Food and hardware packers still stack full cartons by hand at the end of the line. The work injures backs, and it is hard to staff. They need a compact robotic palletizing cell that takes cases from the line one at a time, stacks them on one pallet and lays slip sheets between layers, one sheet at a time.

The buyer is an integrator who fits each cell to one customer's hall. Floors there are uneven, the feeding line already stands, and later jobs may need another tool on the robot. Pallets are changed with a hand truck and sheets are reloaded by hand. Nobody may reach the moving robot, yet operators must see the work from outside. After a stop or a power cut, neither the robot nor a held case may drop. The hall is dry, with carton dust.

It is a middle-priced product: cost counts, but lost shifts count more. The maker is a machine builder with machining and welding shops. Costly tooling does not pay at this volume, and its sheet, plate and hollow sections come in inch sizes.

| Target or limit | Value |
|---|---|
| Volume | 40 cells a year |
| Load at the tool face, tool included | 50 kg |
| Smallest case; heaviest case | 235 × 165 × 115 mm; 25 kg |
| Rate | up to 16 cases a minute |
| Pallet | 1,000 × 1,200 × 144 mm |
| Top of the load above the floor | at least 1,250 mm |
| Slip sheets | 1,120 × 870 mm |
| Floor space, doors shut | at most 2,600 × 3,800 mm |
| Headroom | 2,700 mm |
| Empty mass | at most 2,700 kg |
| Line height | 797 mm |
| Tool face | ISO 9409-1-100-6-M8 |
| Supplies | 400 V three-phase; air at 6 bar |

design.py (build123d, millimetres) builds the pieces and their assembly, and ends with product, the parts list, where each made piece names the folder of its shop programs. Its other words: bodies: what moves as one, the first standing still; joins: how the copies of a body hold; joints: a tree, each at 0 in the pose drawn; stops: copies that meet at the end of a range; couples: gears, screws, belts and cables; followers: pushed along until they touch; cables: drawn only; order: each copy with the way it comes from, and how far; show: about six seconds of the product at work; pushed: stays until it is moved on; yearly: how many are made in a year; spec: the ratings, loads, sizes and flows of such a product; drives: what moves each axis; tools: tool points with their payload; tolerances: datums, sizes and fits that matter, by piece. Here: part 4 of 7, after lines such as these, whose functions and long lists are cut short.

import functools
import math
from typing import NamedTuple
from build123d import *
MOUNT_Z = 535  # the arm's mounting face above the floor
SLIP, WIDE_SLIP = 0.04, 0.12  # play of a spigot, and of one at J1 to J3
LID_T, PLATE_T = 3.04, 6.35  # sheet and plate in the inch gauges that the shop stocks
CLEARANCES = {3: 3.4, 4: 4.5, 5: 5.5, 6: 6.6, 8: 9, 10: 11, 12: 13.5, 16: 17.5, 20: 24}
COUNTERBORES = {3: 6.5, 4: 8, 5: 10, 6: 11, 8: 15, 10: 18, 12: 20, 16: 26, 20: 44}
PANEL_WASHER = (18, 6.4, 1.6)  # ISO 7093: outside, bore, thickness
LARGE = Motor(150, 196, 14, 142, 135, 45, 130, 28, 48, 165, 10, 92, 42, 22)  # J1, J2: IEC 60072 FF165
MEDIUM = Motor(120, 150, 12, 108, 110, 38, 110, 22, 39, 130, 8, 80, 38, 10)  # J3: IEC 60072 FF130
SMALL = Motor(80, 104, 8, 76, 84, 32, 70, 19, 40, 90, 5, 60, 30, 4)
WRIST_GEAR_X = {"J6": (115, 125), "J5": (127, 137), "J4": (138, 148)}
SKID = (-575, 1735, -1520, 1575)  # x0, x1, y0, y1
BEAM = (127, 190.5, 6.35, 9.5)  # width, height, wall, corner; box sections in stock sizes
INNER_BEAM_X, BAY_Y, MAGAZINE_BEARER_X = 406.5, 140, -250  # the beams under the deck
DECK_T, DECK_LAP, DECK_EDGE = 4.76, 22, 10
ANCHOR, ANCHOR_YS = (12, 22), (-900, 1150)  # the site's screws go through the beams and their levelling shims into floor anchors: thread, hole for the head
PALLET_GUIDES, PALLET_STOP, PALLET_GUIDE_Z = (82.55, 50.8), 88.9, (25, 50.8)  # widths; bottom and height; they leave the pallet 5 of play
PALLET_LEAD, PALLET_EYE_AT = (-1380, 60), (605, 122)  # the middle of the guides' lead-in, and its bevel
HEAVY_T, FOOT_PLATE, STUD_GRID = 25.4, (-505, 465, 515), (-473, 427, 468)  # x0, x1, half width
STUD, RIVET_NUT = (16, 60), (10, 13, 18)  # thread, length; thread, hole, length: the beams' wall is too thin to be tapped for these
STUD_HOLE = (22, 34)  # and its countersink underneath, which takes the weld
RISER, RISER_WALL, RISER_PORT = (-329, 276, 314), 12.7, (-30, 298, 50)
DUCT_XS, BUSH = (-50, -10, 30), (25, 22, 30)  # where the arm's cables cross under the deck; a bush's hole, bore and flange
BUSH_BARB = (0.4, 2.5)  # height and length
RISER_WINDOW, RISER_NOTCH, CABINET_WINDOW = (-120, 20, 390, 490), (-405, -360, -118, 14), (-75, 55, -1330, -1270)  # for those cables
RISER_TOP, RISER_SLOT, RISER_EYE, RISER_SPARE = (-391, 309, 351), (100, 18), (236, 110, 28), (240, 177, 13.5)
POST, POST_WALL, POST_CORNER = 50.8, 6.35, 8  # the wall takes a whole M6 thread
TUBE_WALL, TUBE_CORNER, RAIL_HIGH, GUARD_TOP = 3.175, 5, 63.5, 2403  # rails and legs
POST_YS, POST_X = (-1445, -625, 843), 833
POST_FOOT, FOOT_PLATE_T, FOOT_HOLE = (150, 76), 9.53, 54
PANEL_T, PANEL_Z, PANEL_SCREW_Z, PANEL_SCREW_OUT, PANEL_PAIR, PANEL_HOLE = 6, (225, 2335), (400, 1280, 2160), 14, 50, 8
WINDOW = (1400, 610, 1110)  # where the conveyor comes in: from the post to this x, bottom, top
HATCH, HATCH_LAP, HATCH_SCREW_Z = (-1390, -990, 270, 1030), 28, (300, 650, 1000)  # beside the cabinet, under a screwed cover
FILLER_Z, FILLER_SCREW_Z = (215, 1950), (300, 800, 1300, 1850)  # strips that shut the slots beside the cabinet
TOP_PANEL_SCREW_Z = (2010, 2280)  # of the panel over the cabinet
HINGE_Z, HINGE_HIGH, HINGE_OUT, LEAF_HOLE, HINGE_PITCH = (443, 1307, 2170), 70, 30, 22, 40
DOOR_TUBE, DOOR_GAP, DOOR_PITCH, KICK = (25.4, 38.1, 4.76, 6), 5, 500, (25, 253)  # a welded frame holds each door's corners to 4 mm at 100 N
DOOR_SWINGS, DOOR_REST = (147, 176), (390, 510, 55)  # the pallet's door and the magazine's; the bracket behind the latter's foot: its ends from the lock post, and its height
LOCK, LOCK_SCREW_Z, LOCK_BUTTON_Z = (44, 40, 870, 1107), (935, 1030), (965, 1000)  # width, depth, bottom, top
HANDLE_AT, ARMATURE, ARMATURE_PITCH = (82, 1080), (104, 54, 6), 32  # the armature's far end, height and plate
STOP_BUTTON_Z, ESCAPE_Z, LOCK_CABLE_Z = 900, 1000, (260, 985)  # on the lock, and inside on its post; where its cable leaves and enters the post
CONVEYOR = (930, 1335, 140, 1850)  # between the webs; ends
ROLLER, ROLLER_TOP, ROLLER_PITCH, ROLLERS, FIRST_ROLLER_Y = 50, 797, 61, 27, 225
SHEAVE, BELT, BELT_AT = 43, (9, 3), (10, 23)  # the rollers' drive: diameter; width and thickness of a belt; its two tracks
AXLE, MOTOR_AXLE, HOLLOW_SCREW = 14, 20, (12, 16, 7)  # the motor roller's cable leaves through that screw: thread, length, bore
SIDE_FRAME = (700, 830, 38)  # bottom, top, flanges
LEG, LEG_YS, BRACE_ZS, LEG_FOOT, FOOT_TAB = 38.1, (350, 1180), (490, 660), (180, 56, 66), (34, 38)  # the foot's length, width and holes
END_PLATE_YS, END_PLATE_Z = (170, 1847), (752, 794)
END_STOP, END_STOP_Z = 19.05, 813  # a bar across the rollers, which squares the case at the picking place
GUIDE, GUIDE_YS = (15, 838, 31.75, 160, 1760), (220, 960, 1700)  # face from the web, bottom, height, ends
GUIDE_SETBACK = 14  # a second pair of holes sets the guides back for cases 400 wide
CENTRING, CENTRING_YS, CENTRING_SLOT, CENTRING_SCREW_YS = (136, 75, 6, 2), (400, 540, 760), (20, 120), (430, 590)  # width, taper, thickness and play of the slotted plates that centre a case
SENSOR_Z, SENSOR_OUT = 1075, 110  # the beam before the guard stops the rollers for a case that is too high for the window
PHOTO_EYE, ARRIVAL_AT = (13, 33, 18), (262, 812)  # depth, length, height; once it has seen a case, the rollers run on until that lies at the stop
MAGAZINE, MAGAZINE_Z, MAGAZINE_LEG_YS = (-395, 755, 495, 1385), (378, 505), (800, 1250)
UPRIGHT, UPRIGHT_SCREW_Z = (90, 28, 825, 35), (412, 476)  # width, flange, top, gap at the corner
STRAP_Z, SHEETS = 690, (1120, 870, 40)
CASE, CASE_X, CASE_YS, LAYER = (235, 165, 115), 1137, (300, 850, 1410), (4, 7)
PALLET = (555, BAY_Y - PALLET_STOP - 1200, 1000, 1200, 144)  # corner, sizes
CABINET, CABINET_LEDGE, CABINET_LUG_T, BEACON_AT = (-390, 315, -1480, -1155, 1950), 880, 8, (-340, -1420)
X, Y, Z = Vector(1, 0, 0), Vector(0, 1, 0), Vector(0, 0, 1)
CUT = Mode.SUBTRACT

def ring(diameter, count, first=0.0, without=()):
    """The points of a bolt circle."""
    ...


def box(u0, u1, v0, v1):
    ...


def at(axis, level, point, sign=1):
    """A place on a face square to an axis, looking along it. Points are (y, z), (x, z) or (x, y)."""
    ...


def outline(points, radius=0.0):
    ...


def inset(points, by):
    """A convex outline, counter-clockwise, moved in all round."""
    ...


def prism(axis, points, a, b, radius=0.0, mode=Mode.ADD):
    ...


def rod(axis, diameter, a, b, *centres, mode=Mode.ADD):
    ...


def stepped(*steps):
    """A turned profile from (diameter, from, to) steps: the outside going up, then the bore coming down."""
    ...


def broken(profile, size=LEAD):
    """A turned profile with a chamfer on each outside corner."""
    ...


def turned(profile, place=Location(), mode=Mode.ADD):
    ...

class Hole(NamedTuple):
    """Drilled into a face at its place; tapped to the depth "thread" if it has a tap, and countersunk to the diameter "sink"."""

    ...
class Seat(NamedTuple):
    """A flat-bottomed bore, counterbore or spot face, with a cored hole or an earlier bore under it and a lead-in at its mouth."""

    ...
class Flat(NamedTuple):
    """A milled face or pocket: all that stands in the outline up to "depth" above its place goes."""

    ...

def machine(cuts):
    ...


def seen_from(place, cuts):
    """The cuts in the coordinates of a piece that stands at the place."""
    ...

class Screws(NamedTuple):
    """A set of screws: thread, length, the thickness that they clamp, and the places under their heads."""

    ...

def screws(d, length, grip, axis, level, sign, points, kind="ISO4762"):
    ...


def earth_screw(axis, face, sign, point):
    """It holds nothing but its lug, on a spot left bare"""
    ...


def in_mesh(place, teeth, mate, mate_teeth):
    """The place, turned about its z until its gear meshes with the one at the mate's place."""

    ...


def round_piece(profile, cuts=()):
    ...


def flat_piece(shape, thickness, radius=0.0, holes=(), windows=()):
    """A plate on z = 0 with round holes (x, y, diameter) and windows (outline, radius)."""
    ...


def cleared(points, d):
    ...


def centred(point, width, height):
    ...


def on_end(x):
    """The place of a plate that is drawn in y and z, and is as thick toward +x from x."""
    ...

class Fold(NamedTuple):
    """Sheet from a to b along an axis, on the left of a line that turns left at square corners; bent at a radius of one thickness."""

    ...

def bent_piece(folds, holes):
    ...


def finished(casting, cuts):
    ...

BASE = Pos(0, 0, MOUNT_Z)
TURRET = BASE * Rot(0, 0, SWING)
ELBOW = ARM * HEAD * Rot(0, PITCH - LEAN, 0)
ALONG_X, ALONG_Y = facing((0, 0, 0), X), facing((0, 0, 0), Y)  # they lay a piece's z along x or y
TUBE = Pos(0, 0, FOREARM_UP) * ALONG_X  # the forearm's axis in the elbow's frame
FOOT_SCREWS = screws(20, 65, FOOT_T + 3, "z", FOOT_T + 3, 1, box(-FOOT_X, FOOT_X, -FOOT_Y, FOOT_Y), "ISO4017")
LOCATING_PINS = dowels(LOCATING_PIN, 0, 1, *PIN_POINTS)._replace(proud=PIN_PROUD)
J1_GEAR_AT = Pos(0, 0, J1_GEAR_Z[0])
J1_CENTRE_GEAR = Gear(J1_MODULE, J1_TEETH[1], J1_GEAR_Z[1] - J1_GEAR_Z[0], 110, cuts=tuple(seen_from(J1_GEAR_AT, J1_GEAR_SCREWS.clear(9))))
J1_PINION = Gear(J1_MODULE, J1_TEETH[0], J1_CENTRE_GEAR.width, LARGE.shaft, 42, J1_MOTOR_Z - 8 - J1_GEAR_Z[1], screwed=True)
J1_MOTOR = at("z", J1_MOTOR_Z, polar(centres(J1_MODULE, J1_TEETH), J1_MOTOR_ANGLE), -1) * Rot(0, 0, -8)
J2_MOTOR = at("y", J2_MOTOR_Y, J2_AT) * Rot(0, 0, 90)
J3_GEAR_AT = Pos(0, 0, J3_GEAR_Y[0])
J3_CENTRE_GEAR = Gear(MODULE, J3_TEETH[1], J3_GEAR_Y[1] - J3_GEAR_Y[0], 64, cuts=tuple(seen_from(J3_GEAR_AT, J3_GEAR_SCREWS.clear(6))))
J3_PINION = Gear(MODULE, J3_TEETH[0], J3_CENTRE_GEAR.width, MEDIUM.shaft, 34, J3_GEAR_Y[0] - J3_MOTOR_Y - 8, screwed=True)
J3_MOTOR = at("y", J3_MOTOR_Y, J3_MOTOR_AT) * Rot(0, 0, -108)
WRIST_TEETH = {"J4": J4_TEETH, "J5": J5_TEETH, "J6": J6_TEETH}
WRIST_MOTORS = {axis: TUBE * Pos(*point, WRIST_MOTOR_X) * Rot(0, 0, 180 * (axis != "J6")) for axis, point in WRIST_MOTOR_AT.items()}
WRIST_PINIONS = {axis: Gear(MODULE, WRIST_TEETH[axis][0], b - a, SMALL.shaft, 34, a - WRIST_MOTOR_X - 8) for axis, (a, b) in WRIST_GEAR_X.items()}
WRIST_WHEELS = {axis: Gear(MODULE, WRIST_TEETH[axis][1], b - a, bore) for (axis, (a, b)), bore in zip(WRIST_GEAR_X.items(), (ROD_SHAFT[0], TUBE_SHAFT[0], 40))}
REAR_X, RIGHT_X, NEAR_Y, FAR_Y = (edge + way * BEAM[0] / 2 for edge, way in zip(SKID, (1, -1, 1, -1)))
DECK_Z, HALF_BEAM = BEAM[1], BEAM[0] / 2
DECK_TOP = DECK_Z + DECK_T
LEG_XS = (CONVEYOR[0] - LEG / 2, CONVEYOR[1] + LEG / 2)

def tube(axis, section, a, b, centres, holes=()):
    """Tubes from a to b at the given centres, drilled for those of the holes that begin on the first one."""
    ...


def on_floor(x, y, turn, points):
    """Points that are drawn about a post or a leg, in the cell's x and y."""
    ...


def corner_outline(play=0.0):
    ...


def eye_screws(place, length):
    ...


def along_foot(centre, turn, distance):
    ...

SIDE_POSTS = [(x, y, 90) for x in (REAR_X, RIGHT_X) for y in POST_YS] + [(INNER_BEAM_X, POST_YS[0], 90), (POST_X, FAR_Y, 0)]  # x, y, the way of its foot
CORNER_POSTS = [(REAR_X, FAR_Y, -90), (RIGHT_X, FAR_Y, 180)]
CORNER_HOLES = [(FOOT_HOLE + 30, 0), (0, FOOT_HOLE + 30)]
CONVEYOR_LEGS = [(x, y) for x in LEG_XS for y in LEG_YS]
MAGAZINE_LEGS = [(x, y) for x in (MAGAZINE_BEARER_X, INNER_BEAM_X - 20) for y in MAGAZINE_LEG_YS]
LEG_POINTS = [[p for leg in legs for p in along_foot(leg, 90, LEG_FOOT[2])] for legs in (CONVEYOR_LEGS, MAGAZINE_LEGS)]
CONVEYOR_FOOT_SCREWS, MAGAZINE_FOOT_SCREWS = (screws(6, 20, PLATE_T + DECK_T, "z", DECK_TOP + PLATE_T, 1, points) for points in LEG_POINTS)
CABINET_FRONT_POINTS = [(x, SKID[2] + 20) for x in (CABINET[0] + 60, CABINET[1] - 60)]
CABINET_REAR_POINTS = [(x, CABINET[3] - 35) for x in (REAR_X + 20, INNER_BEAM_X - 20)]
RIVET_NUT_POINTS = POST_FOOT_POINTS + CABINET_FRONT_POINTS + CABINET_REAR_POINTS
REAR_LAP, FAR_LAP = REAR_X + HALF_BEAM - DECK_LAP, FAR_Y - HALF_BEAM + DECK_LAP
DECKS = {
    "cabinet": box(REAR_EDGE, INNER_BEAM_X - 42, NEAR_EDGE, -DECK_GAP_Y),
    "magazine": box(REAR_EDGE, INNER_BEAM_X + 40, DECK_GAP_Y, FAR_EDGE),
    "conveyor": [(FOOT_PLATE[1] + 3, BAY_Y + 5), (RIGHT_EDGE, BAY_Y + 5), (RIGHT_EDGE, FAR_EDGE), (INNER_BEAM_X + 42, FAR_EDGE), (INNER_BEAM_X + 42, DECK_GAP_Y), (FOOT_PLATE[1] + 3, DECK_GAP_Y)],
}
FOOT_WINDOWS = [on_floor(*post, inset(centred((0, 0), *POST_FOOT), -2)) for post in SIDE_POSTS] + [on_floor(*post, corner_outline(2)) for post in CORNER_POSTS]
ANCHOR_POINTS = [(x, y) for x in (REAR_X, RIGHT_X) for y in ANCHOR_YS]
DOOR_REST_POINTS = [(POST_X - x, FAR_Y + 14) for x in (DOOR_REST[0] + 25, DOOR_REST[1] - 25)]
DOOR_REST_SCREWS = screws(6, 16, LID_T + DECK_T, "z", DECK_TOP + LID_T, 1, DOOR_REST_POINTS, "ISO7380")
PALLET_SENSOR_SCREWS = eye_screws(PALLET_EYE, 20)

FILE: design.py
DECK_POINTS = {
    "cabinet": [(x, y) for x in (REAR_LAP + 9, INNER_BEAM_X - 51) for y in (-1050, -560)],
    "magazine": [(x, y) for x in (REAR_LAP + 9, INNER_BEAM_X + 25) for y in (560, 1350)],
    "conveyor": [(x, y) for x in (520, 1070, 1560) for y in (BAY_Y + 35, FAR_LAP - 9)],
}
DECK_SCREWS = screws(6, 12, DECK_T, "z", DECK_TOP, 1, [p for points in DECK_POINTS.values() for p in points], "ISO7380")
STUD_POINTS = [(STUD_GRID[0] + (STUD_GRID[1] - STUD_GRID[0]) * i / 3, STUD_GRID[2] * (2 * j - 3) / 3) for i in range(4) for j in range(4) if {i, j} & {0, 3}]
SKID_HOLES = [hole for fixing in (CONVEYOR_FOOT_SCREWS, MAGAZINE_FOOT_SCREWS, DECK_SCREWS, DOOR_REST_SCREWS, PALLET_SENSOR_SCREWS) for hole in fixing.tapped(BEAM[2])]
BUSH_PLACES = [at("y", side * HALF_BEAM - STUD_GRID[2], (x, DECK_Z / 2), side) for side in (-1, 1) for x in DUCT_XS]
SKID_HOLES += [Hole(place, BUSH[0], BEAM[2] + 1) for place in BUSH_PLACES]
SKID_HOLES += [Hole(Pos(*p, DECK_Z), d, BEAM[2] + 1) for d, points in ((RIVET_NUT[1], RIVET_NUT_POINTS), (STUD[0], STUD_POINTS), (ANCHOR[1], ANCHOR_POINTS)) for p in points]
SKID_HOLES += [Hole(at("z", 0, p, -1), CLEARANCES[ANCHOR[0]], BEAM[2] + 1) for p in ANCHOR_POINTS]


def beam(axis, a, b, *across):
    return tube(axis, BEAM, a, b, [(v, DECK_Z / 2) for v in across], SKID_HOLES)


def pallet_guide(axis, width, a, b, across, bevel=0.0):
    bottom, height = PALLET_GUIDE_Z
    return tube(axis, (width, height, TUBE_WALL, TUBE_CORNER), a, b, [(across, bottom + height / 2)])._replace(bevel=bevel)


BAY_X = (INNER_BEAM_X + HALF_BEAM, RIGHT_X - HALF_BEAM)
REAR_BAY = (REAR_X + HALF_BEAM, INNER_BEAM_X - HALF_BEAM)
BEAMS = {
    "Rear beam": beam("y", SKID[2], SKID[3], REAR_X),
    "Right beam": beam("y", SKID[2], SKID[3], RIGHT_X),
    "Far beam": beam("x", REAR_X + HALF_BEAM, RIGHT_X - HALF_BEAM, FAR_Y),
    "Inner beam": beam("y", SKID[2], FAR_Y - HALF_BEAM, INNER_BEAM_X),
    "Near beam": beam("x", *REAR_BAY, NEAR_Y),
    "Riser beam": beam("x", *REAR_BAY, -STUD_GRID[2], STUD_GRID[2]),
    "Platform beam": beam("x", *BAY_X, BAY_Y + HALF_BEAM),
    "Conveyor bearer": beam("y", BAY_Y + BEAM[0], FAR_Y - HALF_BEAM, *LEG_XS),
    "Magazine bearer": beam("y", STUD_GRID[2] + HALF_BEAM, FAR_Y - HALF_BEAM, MAGAZINE_BEARER_X),
    "Left pallet guide": pallet_guide("y", PALLET_GUIDES[0], PALLET_LEAD[0], BAY_Y, BAY_X[0] + PALLET_GUIDES[0] / 2, PALLET_LEAD[1]),
    "Right pallet guide": pallet_guide("y", PALLET_GUIDES[1], PALLET_LEAD[0], BAY_Y, BAY_X[1] - PALLET_GUIDES[1] / 2, -PALLET_LEAD[1]),
    "Pallet stop": pallet_guide("x", PALLET_STOP, BAY_X[0] + PALLET_GUIDES[0], BAY_X[1] - PALLET_GUIDES[1], BAY_Y - PALLET_STOP / 2),
}


def make_rear_beam():
    return BEAMS["Rear beam"].part()


def make_right_beam():
    return BEAMS["Right beam"].part()


def make_far_beam():
    return BEAMS["Far beam"].part()


def make_inner_beam():
    return BEAMS["Inner beam"].part()


def make_near_beam():
    return BEAMS["Near beam"].part()


def make_riser_beam():
    return BEAMS["Riser beam"].part()


def make_platform_beam():
    return BEAMS["Platform beam"].part()


def make_conveyor_bearer():
    return BEAMS["Conveyor bearer"].part()


def make_magazine_bearer():
    return BEAMS["Magazine bearer"].part()


def make_left_pallet_guide():
    return BEAMS["Left pallet guide"].part()


def make_right_pallet_guide():
    return BEAMS["Right pallet guide"].part()


def make_pallet_stop():
    return BEAMS["Pallet stop"].part()


BEAM_ENDS = [at("y", SKID[2], (x, DECK_Z / 2), -1) for x in (REAR_X, INNER_BEAM_X, RIGHT_X)] + [at("y", SKID[3], (x, DECK_Z / 2)) for x in (REAR_X, RIGHT_X)]


def make_beam_cap():
    return flat_piece(centred((0, 0), BEAM[0] - BEAM[2], BEAM[1] - BEAM[2]), LID_T, BEAM[3] - BEAM[2] / 2)


def make_rivet_nut():
    """Set flush; its small head and the bulge under the wall aren't drawn"""
    d, outside, length = RIVET_NUT
    return round_piece(stepped((outside, -length, 0), (d, 0, -length)))


def make_cable_bush(wall):
    """Its barb snaps out behind the wall; the slits between its fingers aren't drawn"""
    hole, bore, flange = BUSH
    barb, length = BUSH_BARB
    nose = [(hole / 2 - barb, -wall - length), (hole / 2 + barb, -wall - 0.5), (hole / 2 + barb, -wall)]
    return round_piece(nose + stepped((hole - SLIP, -wall, 0), (flange, 0, 2), (bore, 2, -wall - length)))


def deck(name, holes, windows=()):
    """Tread plate; its raised pattern is left off"""
    return flat_piece(DECKS[name], DECK_T, 3, [*cleared(DECK_POINTS[name], 6), *[(*p, ANCHOR[1]) for p in ANCHOR_POINTS], *holes], [*[(foot, 5) for foot in FOOT_WINDOWS], *windows])


def make_cabinet_deck():
    return deck("cabinet", cleared(CABINET_FRONT_POINTS + CABINET_REAR_POINTS[:1], 10), [(box(*CABINET_WINDOW), 15)])


def make_magazine_deck():
    return deck("magazine", cleared(LEG_POINTS[1] + DOOR_REST_POINTS, 6))


def make_conveyor_deck():
    return deck("conveyor", cleared(LEG_POINTS[0], 6))


# ================================================================ riser
RISER_Z = (DECK_Z + HEAVY_T, MOUNT_Z - HEAVY_T)
RISER_SLOTS = [centred((sum(RISER_TOP[:2]) / 2, way * (RISER_TOP[2] - 64)), *RISER_SLOT) for way in (-1, 1)] + [centred((x, 0), *RISER_SLOT[::-1]) for x in (RISER_TOP[0] + 86, RISER_TOP[1] - 56)]
RISER_TOP_HOLES = seen_from(Pos(0, 0, RISER_Z[1]), FOOT_SCREWS.on(BASE).tapped(HEAVY_T))

RISER_TOP_CUTS = [
    *[Flat(Location(), slot, HEAVY_T, 8) for slot in (*RISER_SLOTS, box(*RISER_NOTCH))],
    *[Seat(Pos(RISER_EYE[0], way * RISER_EYE[1], HEAVY_T), RISER_EYE[2], HEAVY_T) for way in (-1, 1)],
    *RISER_TOP_HOLES,
    *[Hole(Pos(RISER_SPARE[0], way * RISER_SPARE[1], HEAVY_T), RISER_SPARE[2], HEAVY_T + 1) for way in (-1, 1)],
]
RISER_PIN_HOLES = LOCATING_PINS.on(Pos(0, 0, HEAVY_T)).tight()  # they lie near the walls' seams, and are reamed after welding
RISER_PLATE_CUTS = [Hole(at("z", 0, p, -1), STUD_HOLE[0], HEAVY_T + 1, sink=STUD_HOLE[1]) for p in STUD_POINTS]


def make_stud():
    """Its plain end stands in a hole of the beam's wall, which places it, and is welded all round."""
    d, length = STUD
    return round_piece([(0, -BEAM[2]), (d / 2, -BEAM[2]), (d / 2, length - 1), (d / 2 - 1, length), (0, length)])


def riser_plate_blank():
    x0, x1, half = FOOT_PLATE
    return flat_piece(box(x0, x1, -half, half), HEAVY_T, 40, [(0, 0, 200)])  # the arm's cables go down through the hole


def make_riser_plate():
    return finished(riser_plate_blank(), RISER_PLATE_CUTS)


def make_riser_side():
    return flat_piece(box(RISER[0], RISER[1], *RISER_Z), RISER_WALL, holes=[RISER_PORT])


RISER_END = box(RISER_WALL - RISER[2], RISER[2] - RISER_WALL, *RISER_Z)
SKID_EARTH_SCREW = earth_screw("x", RISER[0], -1, (-160, 470))
RISER_BACK_CUTS = seen_from(on_end(RISER[0]), SKID_EARTH_SCREW.tapped(RISER_WALL))


def make_riser_end():
    return flat_piece(RISER_END, RISER_WALL)


def riser_back_blank():
    return flat_piece(RISER_END, RISER_WALL, windows=[(box(*RISER_WINDOW), 20)])


def make_riser_back():
    return finished(riser_back_blank(), RISER_BACK_CUTS)


def riser_top_blank():
    x0, x1, half = RISER_TOP
    return flat_piece(box(x0, x1, -half, half), HEAVY_T, 40)


def make_riser_top():
    return finished(riser_top_blank(), RISER_TOP_CUTS + RISER_PIN_HOLES)


# ================================================================ guard
POST_SECTION, RAIL_SECTION = (POST, POST, POST_WALL, POST_CORNER), (POST, RAIL_HIGH, TUBE_WALL, TUBE_CORNER)
POST_Z = (DECK_Z + FOOT_PLATE_T, GUARD_TOP - RAIL_HIGH - FOOT_PLATE_T)
POST_POINTS = [(x, y) for x, y, _ in SIDE_POSTS + CORNER_POSTS]
WALL_YS, WALL_XS, WALL_OUT = (*POST_YS, FAR_Y), (POST_X, RIGHT_X), POST / 2 + PANEL_T
FACE_Y, FRONT_Y = -POST / 2, POST_YS[0] - POST / 2  # a post's outer face in a door's frame, and in the cell's
LOCK_STILE_X = POST / 2 + DOOR_GAP + DOOR_TUBE[0] / 2
DOOR_BAR_Z = [z + way * (DOOR_TUBE[0] / 2 + 1) for z, way in zip(PANEL_Z, (1, -1))]


class Door(NamedTuple):
    """In its own frame the lock post stands at the origin and the hinge post at x = span; it opens toward -y."""

    place: Location
    span: float

    def hinges(self):
        return [Pos(self.span - HINGE_OUT, FACE_Y - PANEL_T - 8, z) for z in HINGE_Z]

    def stile_xs(self):
        return LOCK_STILE_X, self.span - HINGE_OUT - LEAF_HOLE

    def bar_points(self, z):
        return [(sum(self.stile_xs()) / 2 + k * DOOR_PITCH, z) for k in (-1, 0, 1)]

    def panel_screws(self):
        """The pallet's door has the kick plate's screws in its lower bar."""
        bars = [p for z in DOOR_BAR_Z[self == DOORS[0] :] for p in self.bar_points(z)]
        return on_panel(14, "y", FACE_Y - PANEL_T, -1, [(LOCK_STILE_X, z) for z in PANEL_SCREW_Z] + bars)

    def leaf_screws(self):
        return screws(6, 20, PANEL_T + 6, "y", FACE_Y - PANEL_T - 6, -1, [(self.stile_xs()[1], z) for z in in_pairs(HINGE_Z, HINGE_PITCH)], "ISO7380")

    def block_screws(self):
        return screws(6, 20, PANEL_T + 5, "y", FACE_Y - PANEL_T - 5, -1, [(self.span - 4, z) for z in in_pairs(HINGE_Z, HINGE_PITCH)], "ISO7380")


DOORS = [Door(Pos(INNER_BEAM_X, POST_YS[0]), RIGHT_X - INNER_BEAM_X), Door(Pos(POST_X, FAR_Y) * Rot(0, 0, 180), POST_X - REAR_X)]  # for the pallet, and for loading the magazine


def in_pairs(levels, pitch):
    return [z + way * pitch / 2 for z in levels for way in (-1, 1)]


def at_doors(*places):
    return [door.place * place for door in DOORS for place in places]


def on_doors(*sets):
    """One set of screws for both doors, from each door's own or from one that they share."""
    return sets[0]._replace(places=[door.place * place for door, fixing in zip(DOORS, sets * 2) for place in fixing.places])


def panel_points(a, b):
    return [(u, z) for u in (a + PANEL_SCREW_OUT, b - PANEL_SCREW_OUT) for z in in_pairs(PANEL_SCREW_Z, PANEL_PAIR)]


def on_panel(length, axis, face, sign, points, behind=0.0):
    """Screws through polycarbonate and what lies behind it; each is on a wide washer."""
    return screws(6, length, PANEL_WASHER[2] + PANEL_T + behind, axis, face + sign * PANEL_WASHER[2], sign, points, "ISO7380")


def panel_screws(axis, level, sign, posts):
    return on_panel(14, axis, level + sign * WALL_OUT, sign, [p for a, b in zip(posts, posts[1:]) for p in panel_points(a, b)])


REAR_PANEL_SCREWS, RIGHT_PANEL_SCREWS, FAR_PANEL_SCREWS = panel_screws("x", REAR_X, -1, WALL_YS), panel_screws("x", RIGHT_X, 1, WALL_YS), panel_screws("y", FAR_Y, 1, WALL_XS)
HATCH_POINTS = [(y, z) for y in (HATCH[0] - HATCH_LAP / 2, HATCH[1] + HATCH_LAP / 2) for z in HATCH_SCREW_Z]
HATCH_SCREWS = on_panel(25, "x", REAR_X - WALL_OUT - PANEL_T, -1, HATCH_POINTS, PANEL_T + PANEL_WASHER[2])
FILLER_POINTS = [[(x, z) for z in FILLER_SCREW_Z] for x in (REAR_X, INNER_BEAM_X - PANEL_SCREW_OUT)]
FILLER_SCREWS = screws(6, 10, LID_T, "y", FRONT_Y - LID_T, -1, FILLER_POINTS[0] + FILLER_POINTS[1], "ISO7380")
TOP_PANEL_POINTS = [(x, z) for x in (REAR_X, INNER_BEAM_X - PANEL_SCREW_OUT) for z in TOP_PANEL_SCREW_Z]
TOP_PANEL_SCREWS = on_panel(14, "y", FRONT_Y - PANEL_T, -1, TOP_PANEL_POINTS)
DOOR_SCREWS, HINGE_DOOR_SCREWS, HINGE_POST_SCREWS = (on_doors(*map(fixing, DOORS)) for fixing in (Door.panel_screws, Door.leaf_screws, Door.block_screws))
KICK_X, KICK_POINTS = (HALF_BEAM + 12, DOORS[0].span - HALF_BEAM - 30), DOORS[0].bar_points(DOOR_BAR_Z[0])
KICK_SCREWS = screws(6, 16, PANEL_T + LID_T, "y", FACE_Y - PANEL_T - LID_T, -1, KICK_POINTS, "ISO7380")
LOCK_FACE = FACE_Y - LOCK[1]
LOCK_NOTCH = box(-LOCK[0] / 2 - 3, LOCK[0] / 2 + 3, LOCK[2] - 25, LOCK[3] + 3)
LOCK_SCREWS = screws(6, 40, LOCK[1] - 8, "y", LOCK_FACE + 8, -1, [(0, z) for z in LOCK_SCREW_Z])
HANDLE_SCREWS = screws(6, 45, LOCK[1] - 2, "y", LOCK_FACE + 2, -1, [(LOCK_STILE_X, z) for z in in_pairs(HANDLE_AT[1:], ARMATURE_PITCH)])
LOCK_BUTTON, ESCAPE_BUTTON, LOCK_BUSH = at("y", LOCK_FACE, (0, STOP_BUTTON_Z), -1), at("y", POST / 2, (0, ESCAPE_Z)), at("x", -POST / 2, (0, LOCK_CABLE_Z[0]), -1)
LOCK_HOLES = Screws(22, 12, 0, [LOCK_BUTTON]).tapped()
SENSOR_X = POST_X + POST / 2
SENSOR_SCREWS = screws(5, 12, 6, "x", SENSOR_X + 6, 1, [(FAR_Y, z) for z in in_pairs([SENSOR_Z], 30)])
POST_FIXINGS = (REAR_PANEL_SCREWS, RIGHT_PANEL_SCREWS, FAR_PANEL_SCREWS, TOP_PANEL_SCREWS, FILLER_SCREWS, HINGE_POST_SCREWS, on_doors(LOCK_SCREWS), SENSOR_SCREWS, on_doors(Screws(22, 12, 0, [ESCAPE_BUTTON])))
POST_HOLES = [hole for fixing in POST_FIXINGS for hole in fixing.tapped(POST_WALL)]
POST_HOLES += [Hole(place, d, POST_WALL + 1) for d, spot in ((BUSH[0], LOCK_BUSH), (10, at("y", FACE_Y, (0, LOCK_CABLE_Z[1]), -1))) for place in at_doors(spot)]
RAIL_SCREWS = screws(10, 16, TUBE_WALL, "z", GUARD_TOP - RAIL_HIGH + TUBE_WALL, 1, POST_POINTS)  # inside the rail, reached through its top
CAP_CUTS = Screws(10, 0, 0, [Pos(0, 0, FOOT_PLATE_T)]).tapped(FOOT_PLATE_T)


def post(*places):
    """Posts at (x, y, turn)."""
    first = tube("z", POST_SECTION, *POST_Z, [places[0][:2]], POST_HOLES)
    return first._replace(places=[Pos(x, y, sum(POST_Z) / 2) * Rot(0, 0, turn) for x, y, turn in places])


def rail(axis, a, b, *across):
    holes = [Hole(at("z", z, p, way), d, TUBE_WALL + 1) for z, way, d in ((GUARD_TOP, 1, COUNTERBORES[10]), (GUARD_TOP - RAIL_HIGH, -1, CLEARANCES[10])) for p in POST_POINTS]
    return tube(axis, RAIL_SECTION, a, b, [(v, GUARD_TOP - RAIL_HIGH / 2) for v in across], holes)


POSTS = {
    "Side post": post(*[(x, y, turn) for x, turn in ((REAR_X, 0), (RIGHT_X, 180)) for y in POST_YS[1:]]),
    "Corner post": post((RIGHT_X, FAR_Y, 0)),
    "End post": post((REAR_X, POST_YS[0], 0)),
    "Hinge post": post((RIGHT_X, POST_YS[0], 0), (REAR_X, FAR_Y, 180)),
    "Lock post": post((INNER_BEAM_X, POST_YS[0], 0)),
    "Sensor post": post((POST_X, FAR_Y, 0)),
}
RAIL_Y = (POST_YS[0] - POST / 2, FAR_Y + POST / 2)
RAILS = {
    "Long rail": rail("y", *RAIL_Y, REAR_X, RIGHT_X),
    "Far rail": rail("x", REAR_X + POST / 2, RIGHT_X - POST / 2, FAR_Y),
    "Door rail": rail("x", REAR_X + POST / 2, RIGHT_X - POST / 2, POST_YS[0]),  # it runs on over the cabinet
}
RAIL_MID = GUARD_TOP - RAIL_HIGH / 2
RAIL_ENDS = [at("y", y, (x, RAIL_MID), sign) for x in (REAR_X, RIGHT_X) for y, sign in zip(RAIL_Y, (-1, 1))]


def make_side_post():
    return POSTS["Side post"].part()


def make_corner_post():
    return POSTS["Corner post"].part()


def make_end_post():
    return POSTS["End post"].part()


def make_hinge_post():
    return POSTS["Hinge post"].part()


def make_lock_post():
    return POSTS["Lock post"].part()


def make_sensor_post():
    return POSTS["Sensor post"].part()


def make_long_rail():
    return RAILS["Long rail"].part()


def make_far_rail():
    return RAILS["Far rail"].part()


def make_door_rail():
    return RAILS["Door rail"].part()


def make_rail_plug():
    with BuildPart() as plug:
        prism("z", centred((0, 0), POST, RAIL_HIGH), 0, 3, TUBE_CORNER)
        prism("z", centred((0, 0), POST - 2 * TUBE_WALL, RAIL_HIGH - 2 * TUBE_WALL), -12, 0, TUBE_CORNER - TUBE_WALL)
    return plug.part


def slot_at(point, d, play=12):
    return centred(point, CLEARANCES[d] + play, CLEARANCES[d]), CLEARANCES[d] / 2 - 0.01


def make_post_foot():
    return flat_piece(centred((0, 0), *POST_FOOT), FOOT_PLATE_T, 5, [(0, 0, 12)], [slot_at(p, 10) for p in along_foot((0, 0), 0, FOOT_HOLE)])


def make_corner_foot():
    return flat_piece(corner_outline(), FOOT_PLATE_T, 5, [(0, 0, 12), *cleared(CORNER_HOLES, 10)])


def post_cap_blank():
    return flat_piece(centred((0, 0), POST, POST), FOOT_PLATE_T, POST_CORNER)


def make_post_cap():
    return finished(post_cap_blank(), CAP_CUTS)


def glazing(shape, points, windows=()):
    return flat_piece(shape, PANEL_T, holes=[(*p, PANEL_HOLE) for p in points], windows=[(window, 8) for window in windows])


def panel(a, b, windows=(), points=()):
    return glazing(box(a + 1, b - 1, *PANEL_Z), [*panel_points(a, b), *points], windows)


def make_cabinet_panel():
    return panel(*WALL_YS[:2], [box(*HATCH)], HATCH_POINTS)


def make_hatch_cover():
    return glazing(inset(box(*HATCH), -HATCH_LAP), HATCH_POINTS)


def make_bay_panel():
    return panel(*WALL_YS[:2])


def make_wide_panel():
    return panel(*WALL_YS[1:3])


def make_narrow_panel():
    return panel(*WALL_YS[2:])


def make_infeed_panel():
    return panel(*WALL_XS, [box(POST_X - POST, *WINDOW)])


def make_end_filler():
    return flat_piece(box(REAR_X - 17, CABINET[0] - 2, *FILLER_Z), LID_T, 3, cleared(FILLER_POINTS[0], 6))


def make_lock_filler():
    return flat_piece(box(CABINET[1] + 2, INNER_BEAM_X - 3, *FILLER_Z), LID_T, 3, cleared(FILLER_POINTS[1], 6), [(on_floor(INNER_BEAM_X, 0, 0, LOCK_NOTCH), 3)])


def make_top_panel():
    """It closes the wall between the cabinet's top and the rail."""
    return glazing(box(REAR_X - 17, INNER_BEAM_X - 3, FILLER_Z[1] + 2, PANEL_Z[1]), TOP_PANEL_POINTS)


def door_fixings(door):
    return [door.panel_screws(), door.leaf_screws(), HANDLE_SCREWS] + [KICK_SCREWS] * (door == DOORS[0])


def door_panel(door):
    points = [(p.position.X, p.position.Z) for fixing in door_fixings(door) for p in fixing.places]
    return glazing(box(DOOR_GAP, door.span - HINGE_OUT - DOOR_GAP, *PANEL_Z), points, [LOCK_NOTCH])


def door_tubes(door):
    """Its lock stile, its hinge stile and its two bars, in its own frame."""
    (width, depth, wall, corner), xs = DOOR_TUBE, door.stile_xs()
    holes = [hole for fixing in door_fixings(door) for hole in fixing.tapped(wall)]
    stiles = [tube("z", DOOR_TUBE, DOOR_BAR_Z[0] - width / 2, DOOR_BAR_Z[1] + width / 2, [(x, FACE_Y + depth / 2)], holes) for x in xs]
    return *stiles, tube("x", (depth, width, wall, corner), xs[0] + width / 2, xs[1] - width / 2, [(FACE_Y + depth / 2, z) for z in DOOR_BAR_Z], holes)


def door_member(k, *doors):
    return door_tubes(doors[0])[k]._replace(places=[door.place * place for door in doors for place in door_tubes(door)[k].places])


DOOR_FRAMES = {"Lock stile": door_member(0, *DOORS), "Hinge stile": door_member(1, *DOORS), "Door bar": door_member(2, DOORS[0]), "Far door bar": door_member(2, DOORS[1])}


def make_lock_stile():
    return DOOR_FRAMES["Lock stile"].part()


def make_hinge_stile():
    return DOOR_FRAMES["Hinge stile"].part()


def make_door_bar():
    return DOOR_FRAMES["Door bar"].part()


def make_far_door_bar():
    return DOOR_FRAMES["Far door bar"].part()


def make_door():
    return door_panel(DOORS[0])


def make_far_panel():
    return door_panel(DOORS[1])


def make_kick_plate():
    return flat_piece(box(*KICK_X, *KICK), LID_T, 5, cleared(KICK_POINTS, 6))


DOOR_REST_AT = DOORS[1].place * Pos(0, 0, DECK_TOP)
DOOR_REST_BACK = FACE_Y + DOOR_TUBE[1] + 1 + LID_T
DOOR_REST_FOLDS = [Fold("x", [(-POST_FOOT[1] / 2, 0), (DOOR_REST_BACK, 0), (DOOR_REST_BACK, DOOR_REST[2])], *DOOR_REST[:2])]
DOOR_REST_HOLES = seen_from(DOOR_REST_AT, DOOR_REST_SCREWS.clear())


def make_door_rest():
    return bent_piece(DOOR_REST_FOLDS, DOOR_REST_HOLES)


def make_hinge_block():
    half = HINGE_HIGH / 2
    with BuildPart() as block:
        prism("z", box(9, 44, 3, PANEL_T + 8), -half, half, 1.5)
        for a, b in ((-half, -half / 2), (half / 2, half)):
            rod("z", 14, a, b)
            prism("z", box(0, 11, 0, 6), a, b)
        rod("z", 6, -half, half)
        machine(seen_from(DOORS[0].hinges()[0], DOORS[0].block_screws().clear()[:2]))
    return block.part


def make_hinge_leaf():
    half = HINGE_HIGH / 2
    with BuildPart() as leaf:
        prism("z", box(-56, -9, 2, 8), -half, half, 1.5)
        prism("z", box(-11, 0, 2, 6), -half / 2, half / 2)
        rod("z", 14, -half / 2, half / 2)
        rod("z", 6.1, -half, half, mode=CUT)
        machine(seen_from(DOORS[0].hinges()[0], DOORS[0].leaf_screws().clear()[:2]))
    return leaf.part


def make_door_handle():
    (x, z), foot = HANDLE_AT, LOCK_FACE - ARMATURE[2]
    with BuildPart() as handle:
        rod("y", 24, foot - 24, foot, HANDLE_AT)
        prism("y", [(x - 16, z - 16), (x + 150, z - 11), (x + 150, z + 11), (x - 16, z + 16)], foot - 40, foot - 24, 10)
    return handle.part


def make_door_armature():
    """It lies over the lock's magnet, and is screwed through the door into its frame."""
    end, height, plate = ARMATURE
    levels = in_pairs(HANDLE_AT[1:], height)
    with BuildPart() as armature:
        prism("y", box(-LOCK[0] / 2, end, *levels), LOCK_FACE - plate, LOCK_FACE, 4)
        prism("y", box(LOCK[0] / 2 + 6, end, *levels), LOCK_FACE, FACE_Y - PANEL_T, 4)
        machine(HANDLE_SCREWS.clear(plate + 2))
    return armature.part


def make_door_lock():
    """Its magnet holds the armature and it reports that the door is shut; a padlock in its hasp keeps it from being reset."""
    width, _, bottom, top = LOCK
    with BuildPart() as lock:
        prism("y", box(-width / 2, width / 2, bottom, top), LOCK_FACE, FACE_Y, 3)
        rod("y", 22, LOCK_FACE - 5, LOCK_FACE, *[(0, z) for z in LOCK_BUTTON_Z])  # to ask for entry, and to reset
        prism("x", box(LOCK_FACE + 6, LOCK_FACE + 28, bottom - 22, bottom + 4), -2, 2, 3)
        rod("x", 9, -2, 2, (LOCK_FACE + 17, bottom - 12), mode=CUT)
        machine(LOCK_SCREWS.clear(8) + LOCK_HOLES)
    return lock.part


def make_case_sensor():
    x, y, z = SENSOR_X, FAR_Y + SENSOR_OUT, SENSOR_Z
    with BuildPart() as sensor:
        prism("x", box(FAR_Y - 14, y + 20, z - 26, z + 26), x, x + 6, 4)
        prism("x", box(y - 20, y + 20, z - 26, z + 26), x + 6, x + 32, 4)
        rod("x", 18, x + 32, x + 40, (y, z))  # the lens
        machine(SENSOR_SCREWS.clear())
    return sensor.part


# ================================================================ conveyor
ROLLER_Z, ROLLER_LONG = ROLLER_TOP - ROLLER / 2, CONVEYOR[1] - CONVEYOR[0]
ROLLER_YS = [FIRST_ROLLER_Y + k * ROLLER_PITCH for k in range(ROLLERS)]
ROLLER_PLACES = [at("x", CONVEYOR[0], (y, ROLLER_Z)) for y in ROLLER_YS]
BELT_PLACES = [place * Pos(0, 0, BELT_AT[k % 2]) for k, place in enumerate(ROLLER_PLACES[:-1])]
END_STOP_AT = (CASE_YS[0] - CASE[1] / 2 - END_STOP / 2, END_STOP_Z)
ROLLER_POINTS = [(y, ROLLER_Z) for y in ROLLER_YS]


def through_web(side, points):
    sign = 2 * side - 1
    return screws(8, 16, LID_T, "x", CONVEYOR[side] + sign * LID_T, sign, points, "ISO7380")


LEFT_ROLLER_SCREWS, RIGHT_ROLLER_SCREWS = through_web(0, [*ROLLER_POINTS, END_STOP_AT]), through_web(1, [*ROLLER_POINTS[1:], END_STOP_AT])
MOTOR_ROLLER_SCREW = through_web(1, ROLLER_POINTS[:1])._replace(d=HOLLOW_SCREW[0], length=HOLLOW_SCREW[1])
AXLE_HOLES = seen_from(ROLLER_PLACES[0], [hole for side in (0, 1) for hole in through_web(side, ROLLER_POINTS[:1]).tapped()])
MOTOR_AXLE_HOLES = AXLE_HOLES[:1] + seen_from(ROLLER_PLACES[0], MOTOR_ROLLER_SCREW.tapped())
GUIDE_FOOT, GUIDE_MIDDLE = 22, sum(GUIDE[3:]) / 2
GUIDE_SIDES = [Pos(x, GUIDE_MIDDLE) * Rot(0, 0, turn) * Pos(0, -GUIDE_MIDDLE) for x, turn in zip(CONVEYOR, (0, 180))]  # x counts inward from each web
BRACKET_POINTS = [(-GUIDE_FOOT, y) for y in in_pairs(GUIDE_YS, 24)]
GUIDE_SCREWS = Screws(6, 14, 2 * LID_T, [side * Pos(*p, SIDE_FRAME[1] + LID_T) for side in GUIDE_SIDES for p in BRACKET_POINTS], "ISO7380")
CENTRING_SCREWS = on_panel(20, "z", SIDE_FRAME[1] + CENTRING[2], 1, [(x, y) for x in (CONVEYOR[0] - GUIDE_FOOT, CONVEYOR[1] + GUIDE_FOOT) for y in CENTRING_SCREW_YS], LID_T)
CENTRING_PLACES = [at("z", SIDE_FRAME[1] + CENTRING[2] * (way > 0), (CASE_X + way * (CASE[0] / 2 + CENTRING[3]), 0)) * Rot(0, 180 * (way > 0), 0) for way in (-1, 1)]
LEG_SECTION = (LEG, LEG, TUBE_WALL, TUBE_CORNER)
LEG_Z = DECK_TOP + PLATE_T
LEGS = {
    "Conveyor leg": tube("z", LEG_SECTION, LEG_Z, SIDE_FRAME[0], CONVEYOR_LEGS),
    "Leg brace": tube("x", LEG_SECTION, *CONVEYOR[:2], [(y, z) for y in LEG_YS for z in BRACE_ZS]),
    "Magazine leg": tube("z", LEG_SECTION, LEG_Z, MAGAZINE_Z[1] - LID_T - LEG, MAGAZINE_LEGS),
    "Tray bearer": tube("x", LEG_SECTION, MAGAZINE[0] + 15, MAGAZINE[1] - 15, [(y, MAGAZINE_Z[1] - LID_T - LEG / 2) for y in MAGAZINE_LEG_YS]),  # for a full stack of 200 kg
}
ARRIVAL_EYE = at("x", CONVEYOR[0] - LID_T, ARRIVAL_AT, -1)
ARRIVAL_SCREWS = eye_screws(ARRIVAL_EYE, 16)
FLANGE_HOLES = GUIDE_SCREWS.clear() + CENTRING_SCREWS._replace(grip=LID_T).on(Pos(0, 0, LID_T - CENTRING_SCREWS.grip)).clear()
LEFT_FRAME_HOLES = [*LEFT_ROLLER_SCREWS.clear(), *[hole for hole in FLANGE_HOLES if hole.place.position.X < CASE_X], Hole(ARRIVAL_EYE, 10, LID_T + 1)]
RIGHT_FRAME_HOLES = [*RIGHT_ROLLER_SCREWS.clear(), *MOTOR_ROLLER_SCREW.clear(), *[hole for hole in FLANGE_HOLES if hole.place.position.X > CASE_X]]
LEFT_FRAME_CUTS = ARRIVAL_SCREWS.tapped(LID_T)


def side_frame(web, out):
    """A channel along y whose flanges point out from the rollers."""
    bottom, top, flange = SIDE_FRAME
    return [Fold("y", [(web + out * flange, top), (web, top), (web, bottom), (web + out * flange, bottom)][::out], *CONVEYOR[2:])]


LEFT_FRAME_FOLDS, RIGHT_FRAME_FOLDS = side_frame(CONVEYOR[0], -1), side_frame(CONVEYOR[1], 1)


def make_left_frame():
    return bent_piece(LEFT_FRAME_FOLDS, LEFT_FRAME_HOLES + LEFT_FRAME_CUTS)


def make_right_frame():
    return bent_piece(RIGHT_FRAME_FOLDS, RIGHT_FRAME_HOLES)


def make_conveyor_leg():
    return LEGS["Conveyor leg"].part()


def make_leg_brace():
    return LEGS["Leg brace"].part()


def make_leg_foot():
    (length, width, hole), (tab, reach) = LEG_FOOT, FOOT_TAB
    shape = centred((0, 0), length, width)
    shape[1:1] = (box(-tab / 2, tab / 2, -width / 2 - reach, -width / 2) * 2)[3:7]
    return flat_piece(shape, PLATE_T, 5, [(0, 0, 12)], [slot_at(p, 6) for p in along_foot((0, 0), 0, hole)])


def make_end_plate():
    return flat_piece(box(*CONVEYOR[:2], *END_PLATE_Z), PLATE_T)


def make_axle(d, holes):
    return round_piece(stepped((d, 0, ROLLER_LONG), (0, ROLLER_LONG, 0)), holes)


def make_end_stop():
    return make_axle(END_STOP, AXLE_HOLES)


def make_photo_eye(lens):
    """Its back on z = 0, its lens at that height. One looks through the conveyor's frame for a case at the stop, and one for the pallet"""
    depth, length, height = PHOTO_EYE
    with BuildPart() as sensor:
        prism("z", centred((0, 0), length, height), 0, depth, 2)
        rod("z", 8, lens - 2, lens + 2)
        machine(eye_screws(Location(), 0).clear(past=0.1))
    return sensor.part


def make_roller(axle):
    """Bought with its axle, its bearings and a ribbed head for two belts; the first has a 24 V motor in it."""
    end, (first, second), rim = ROLLER_LONG - 5, BELT_AT, SHEAVE + 4
    head = [(rim, 3, first), (SHEAVE, first, first + BELT[0]), (rim, first + BELT[0], second), (SHEAVE, second, second + BELT[0])]
    return round_piece(stepped(*head, (ROLLER, second + BELT[0], end), (axle + 0.1, end, 3)))


def make_hollow_screw():
    d, length, bore = HOLLOW_SCREW
    with BuildPart() as screw:
        turned(stepped((d, -length, 0), (26, 0, 2), (0, 2, -length)))
        prism("z", ring(18 / math.cos(math.pi / 6), 6), 2, 11)
        rod("z", bore, -length, 11, mode=CUT)
    return screw.part


def make_roller_belt():
    width, thick = BELT
    with BuildPart() as belt:
        with BuildSketch(), Locations((ROLLER_PITCH / 2, 0)):
            SlotCenterToCenter(ROLLER_PITCH, SHEAVE + 2 * thick)
            SlotCenterToCenter(ROLLER_PITCH, SHEAVE, mode=CUT)
        extrude(amount=width)
    return belt.part


def make_guide_rail():
    _, bottom, height, a, b = GUIDE
    return flat_piece(box(a, b, bottom, bottom + height), PLATE_T)


GUIDE_BRACKET_FOLDS = [Fold("y", [(-14, 0), (GUIDE_FOOT + GUIDE[0] - PLATE_T, 0), (GUIDE_FOOT + GUIDE[0] - PLATE_T, 34)], -22, 22)]
GUIDE_BRACKET_HOLES = [Hole(Pos(back, y, LID_T), CLEARANCES[6], LID_T + 1) for back in (0, GUIDE_SETBACK) for y in in_pairs([0], 24)]


def make_centring_plate():
    """Its straight edge lies on x = 0, and its taper meets the oncoming case."""
    (width, taper, thick, _), (near, bend, far), (a, b) = CENTRING, CENTRING_YS, CENTRING_SLOT
    slots = [slot_at((-(a + b) / 2, y), 6, b - a) for y in CENTRING_SCREW_YS]
    return flat_piece([(-width, near), (0, near), (0, bend), (-taper, far), (-width, far)], thick, 6, windows=slots)


def make_guide_bracket():
    return bent_piece(GUIDE_BRACKET_FOLDS, GUIDE_BRACKET_HOLES)


# ================================================================ sheet magazine
TRAY_AT = Pos((MAGAZINE[0] + MAGAZINE[1]) / 2, (MAGAZINE[2] + MAGAZINE[3]) / 2)
TRAY_HALF = ((MAGAZINE[1] - MAGAZINE[0]) / 2, (MAGAZINE[3] - MAGAZINE[2]) / 2)
TRAY_CORNERS = [TRAY_AT * Pos(*corner) * Rot(0, 0, 90 * k) for k, corner in enumerate(centred((0, 0), 2 * TRAY_HALF[0], 2 * TRAY_HALF[1]))]  # x and y run along the tray
UPRIGHT_MIDDLE, UPRIGHT_LONG = (MAGAZINE_Z[0] + UPRIGHT[2]) / 2, UPRIGHT[2] - MAGAZINE_Z[0]
UPRIGHT_PLACES = [corner * Pos(0, 0, UPRIGHT_MIDDLE) * turn for corner in TRAY_CORNERS for turn in (Location(), Location(Plane((0, 0, 0), Y, -Z)))]
UPRIGHT_PLACES = [place for k, place in enumerate(UPRIGHT_PLACES) if k not in (4, 7)]  # the far side is open for loading
UPRIGHT_HOLE_X = UPRIGHT[3] + 40
UPRIGHT_SCREWS = Screws(6, 14, 2 * LID_T, [place * at("y", -LID_T, (UPRIGHT_HOLE_X, Plane(place).z_dir.Z * (z - UPRIGHT_MIDDLE)), -1) for place in UPRIGHT_PLACES for z in UPRIGHT_SCREW_Z], "ISO7380")
TRAY_HOLES = seen_from(TRAY_AT, UPRIGHT_SCREWS.clear())
TRAY_RELIEF = 3 * LID_T
TRAY_FOLDS = [Fold(axis, (box(-half, half, *MAGAZINE_Z) * 2)[1:5], TRAY_RELIEF - other, other - TRAY_RELIEF) for axis, (other, half) in (("x", TRAY_HALF), ("y", TRAY_HALF[::-1]))]
UPRIGHT_FOLDS = [Fold("z", [(UPRIGHT[3] + UPRIGHT[0], -UPRIGHT[1]), (UPRIGHT[3] + UPRIGHT[0], 0), (UPRIGHT[3], 0)], -UPRIGHT_LONG / 2, UPRIGHT_LONG / 2)]
UPRIGHT_HOLES = [Hole(at("y", 0, (UPRIGHT_HOLE_X, way * (z - UPRIGHT_MIDDLE))), CLEARANCES[6], LID_T + 1) for z in UPRIGHT_SCREW_Z for way in (-1, 1)]


def make_tray():
    return bent_piece(TRAY_FOLDS, TRAY_HOLES)


def make_magazine_leg():
    return LEGS["Magazine leg"].part()


def make_tray_bearer():
    return LEGS["Tray bearer"].part()


def make_upright():
    """It has its holes at both ends, so that one piece serves both sides of a corner."""
    return bent_piece(UPRIGHT_FOLDS, UPRIGHT_HOLES)


def make_corner_strap():
    inner, outer, reach = -LID_T, -UPRIGHT[1], UPRIGHT[3] + UPRIGHT[0] - 10
    band = outline([(outer, outer), (reach, outer), (reach, inner), (inner, inner), (inner, reach), (outer, reach)])
    for corner, radius in (((outer, outer), 50), ((inner, inner), 26)):
        band = band.fillet_2d(radius, [band.vertices().sort_by_distance((*corner, 0))[0]])
    return flat_piece(band, DECK_T)


# ================================================================ cabinet and load
def make_cabinet():
    """Bought wired: the cell's panel above, the arm's controller below."""
    x0, x1, y0, y1, top = CABINET
    with BuildPart() as cabinet:
        prism("z", box(x0, x1, y0 + 6, y1), CABINET_LEDGE + 6, top, 6)
        prism("z", box(x0 + 4, x1 - 4, y0 + 10, y1 - 4), DECK_TOP, CABINET_LEDGE + 6, 6)
        prism("y", box(x0 + 14, x1 - 14, CABINET_LEDGE + 20, top - 14), y0, y0 + 6, 6)  # the door
        prism("x", [(y1 - 4, 380), (y1 + 75, 380), (y1 + 75, 670), (y1 - 4, 720)], x0 + 10, x1 - 130)  # the controller's heat sink
        prism("x", [(y1 - 4, DECK_TOP + 30), (y1 + 75, DECK_TOP + 30), (y1 + 75, 290), (y1 - 4, 320)], x0 + 10, x1 - 90)
        for k in range(9):
            prism("z", centred((x0 + 60 + 58 * k, y1 + 75), 6, 16), 380, 690, mode=CUT)
        for x, _ in CABINET_FRONT_POINTS:
            prism("z", box(x - 25, x + 25, SKID[2] + 5, y0 + 14), DECK_TOP, DECK_TOP + CABINET_LUG_T, 4)
        (left, y), (right, _) = CABINET_REAR_POINTS
        prism("z", box(left - 18, right + 18, y - 25, y + 25), DECK_TOP, DECK_TOP + CABINET_LUG_T, 4)  # the rear lugs
        rod("z", 30, DECK_Z, DECK_TOP, CABINET_REAR_POINTS[1])
        rod("z", CLEARANCES[10], DECK_Z, DECK_TOP + CABINET_LUG_T, *CABINET_FRONT_POINTS, *CABINET_REAR_POINTS, mode=CUT)
        machine(CABINET_HOLES)
    return cabinet.part


BEACON_PLACE = Pos(*BEACON_AT, CABINET[4])
STOP_BUTTON_PLACE = at("y", CABINET[2], (CABINET[1] - 110, 1300), -1)
CABINET_HOLES = Screws(20, 12, 0, [BEACON_PLACE]).tapped() + Screws(22, 12, 0, [STOP_BUTTON_PLACE]).tapped()
BEACON_TIERS = [BEACON_PLACE * Pos(0, 0, 190 + 60 * k) for k in range(3)]


def make_beacon_foot():
    return round_piece([(0, -12), (10, -12), (10, 0), (32, 0), (32, 10), (12, 40), (12, 125), (35, 130), (35, 190), (0, 190)])


def make_beacon_lamp():
    return round_piece(broken(stepped((70, 0, 60), (0, 60, 0)), 2))


def make_stop_button():
    """On the cabinet's door and on each lock; inside each lock's post one more frees the door too"""
    return round_piece([(0, -12), (11, -12), (11, 0), (15, 0), (15, 18), (20, 20), (20, 28), (14, 33), (0, 34)])


def make_case():
    return flat_piece(centred((0, 0), *CASE[:2]), CASE[2], 2)


def make_sheet_stack():
    return flat_piece(centred((0, 0), *SHEETS[:2]), SHEETS[2])

def make_pallet():
    _, _, width, length, height = PALLET
    with BuildPart() as pallet:
        for x in (0, width / 2 - 50, width - 100):
            prism("z", box(x, x + 100, 0, length), 0, 22)
            for y in (0, length / 2 - 72, length - 145):
                prism("z", box(x, x + 100, y, y + 145), 22, height - 44)
        for y in (0, length / 2 - 72, length - 145):
            prism("z", box(0, width, y, y + 145), height - 44, height - 22)
        for k in range(7):
            prism("z", box(k * (width - 120) / 6, k * (width - 120) / 6 + 120, 0, length), height - 22, height)
    return pallet.part


LAYER_PLACES = [Pos(PALLET[0] + PALLET[2] * (i + 0.5) / LAYER[0], PALLET[1] + PALLET[3] * (j + 0.5) / LAYER[1], PALLET[4]) for i in range(LAYER[0]) for j in range(LAYER[1])]


# ================================================================ where the drives stand, each turned so that its teeth mesh
J1_INPUT = TURRET * J1_GEAR_AT
J3_INPUT = ELBOW * ALONG_Y * J3_GEAR_AT
WRIST_GEARS = {axis: ELBOW * TUBE * Pos(0, 0, WRIST_GEAR_X[axis][0]) for axis in WRIST_TEETH}
MOTORS = {"J1": (LARGE, TURRET * J1_MOTOR), "J2": (LARGE, TURRET * J2_MOTOR), "J3": (MEDIUM, ELBOW * J3_MOTOR), **{axis: (SMALL, ELBOW * place) for axis, place in WRIST_MOTORS.items()}}
SPUR_PAIRS = {"J1": (J1_PINION, J1_CENTRE_GEAR, J1_INPUT), "J3": (J3_PINION, J3_CENTRE_GEAR, J3_INPUT), **{axis: (WRIST_PINIONS[axis], WRIST_WHEELS[axis], WRIST_GEARS[axis]) for axis in WRIST_TEETH}}
ROTORS = {"J2": MOTORS["J2"][1], **{axis: in_mesh(MOTORS[axis][1], pinion.teeth, place, wheel.teeth) for axis, (pinion, wheel, place) in SPUR_PAIRS.items()}}
PINIONS = {axis: ROTORS[axis] * Pos(0, 0, 8 + pinion.hub_length) for axis, (pinion, _, _) in SPUR_PAIRS.items()}
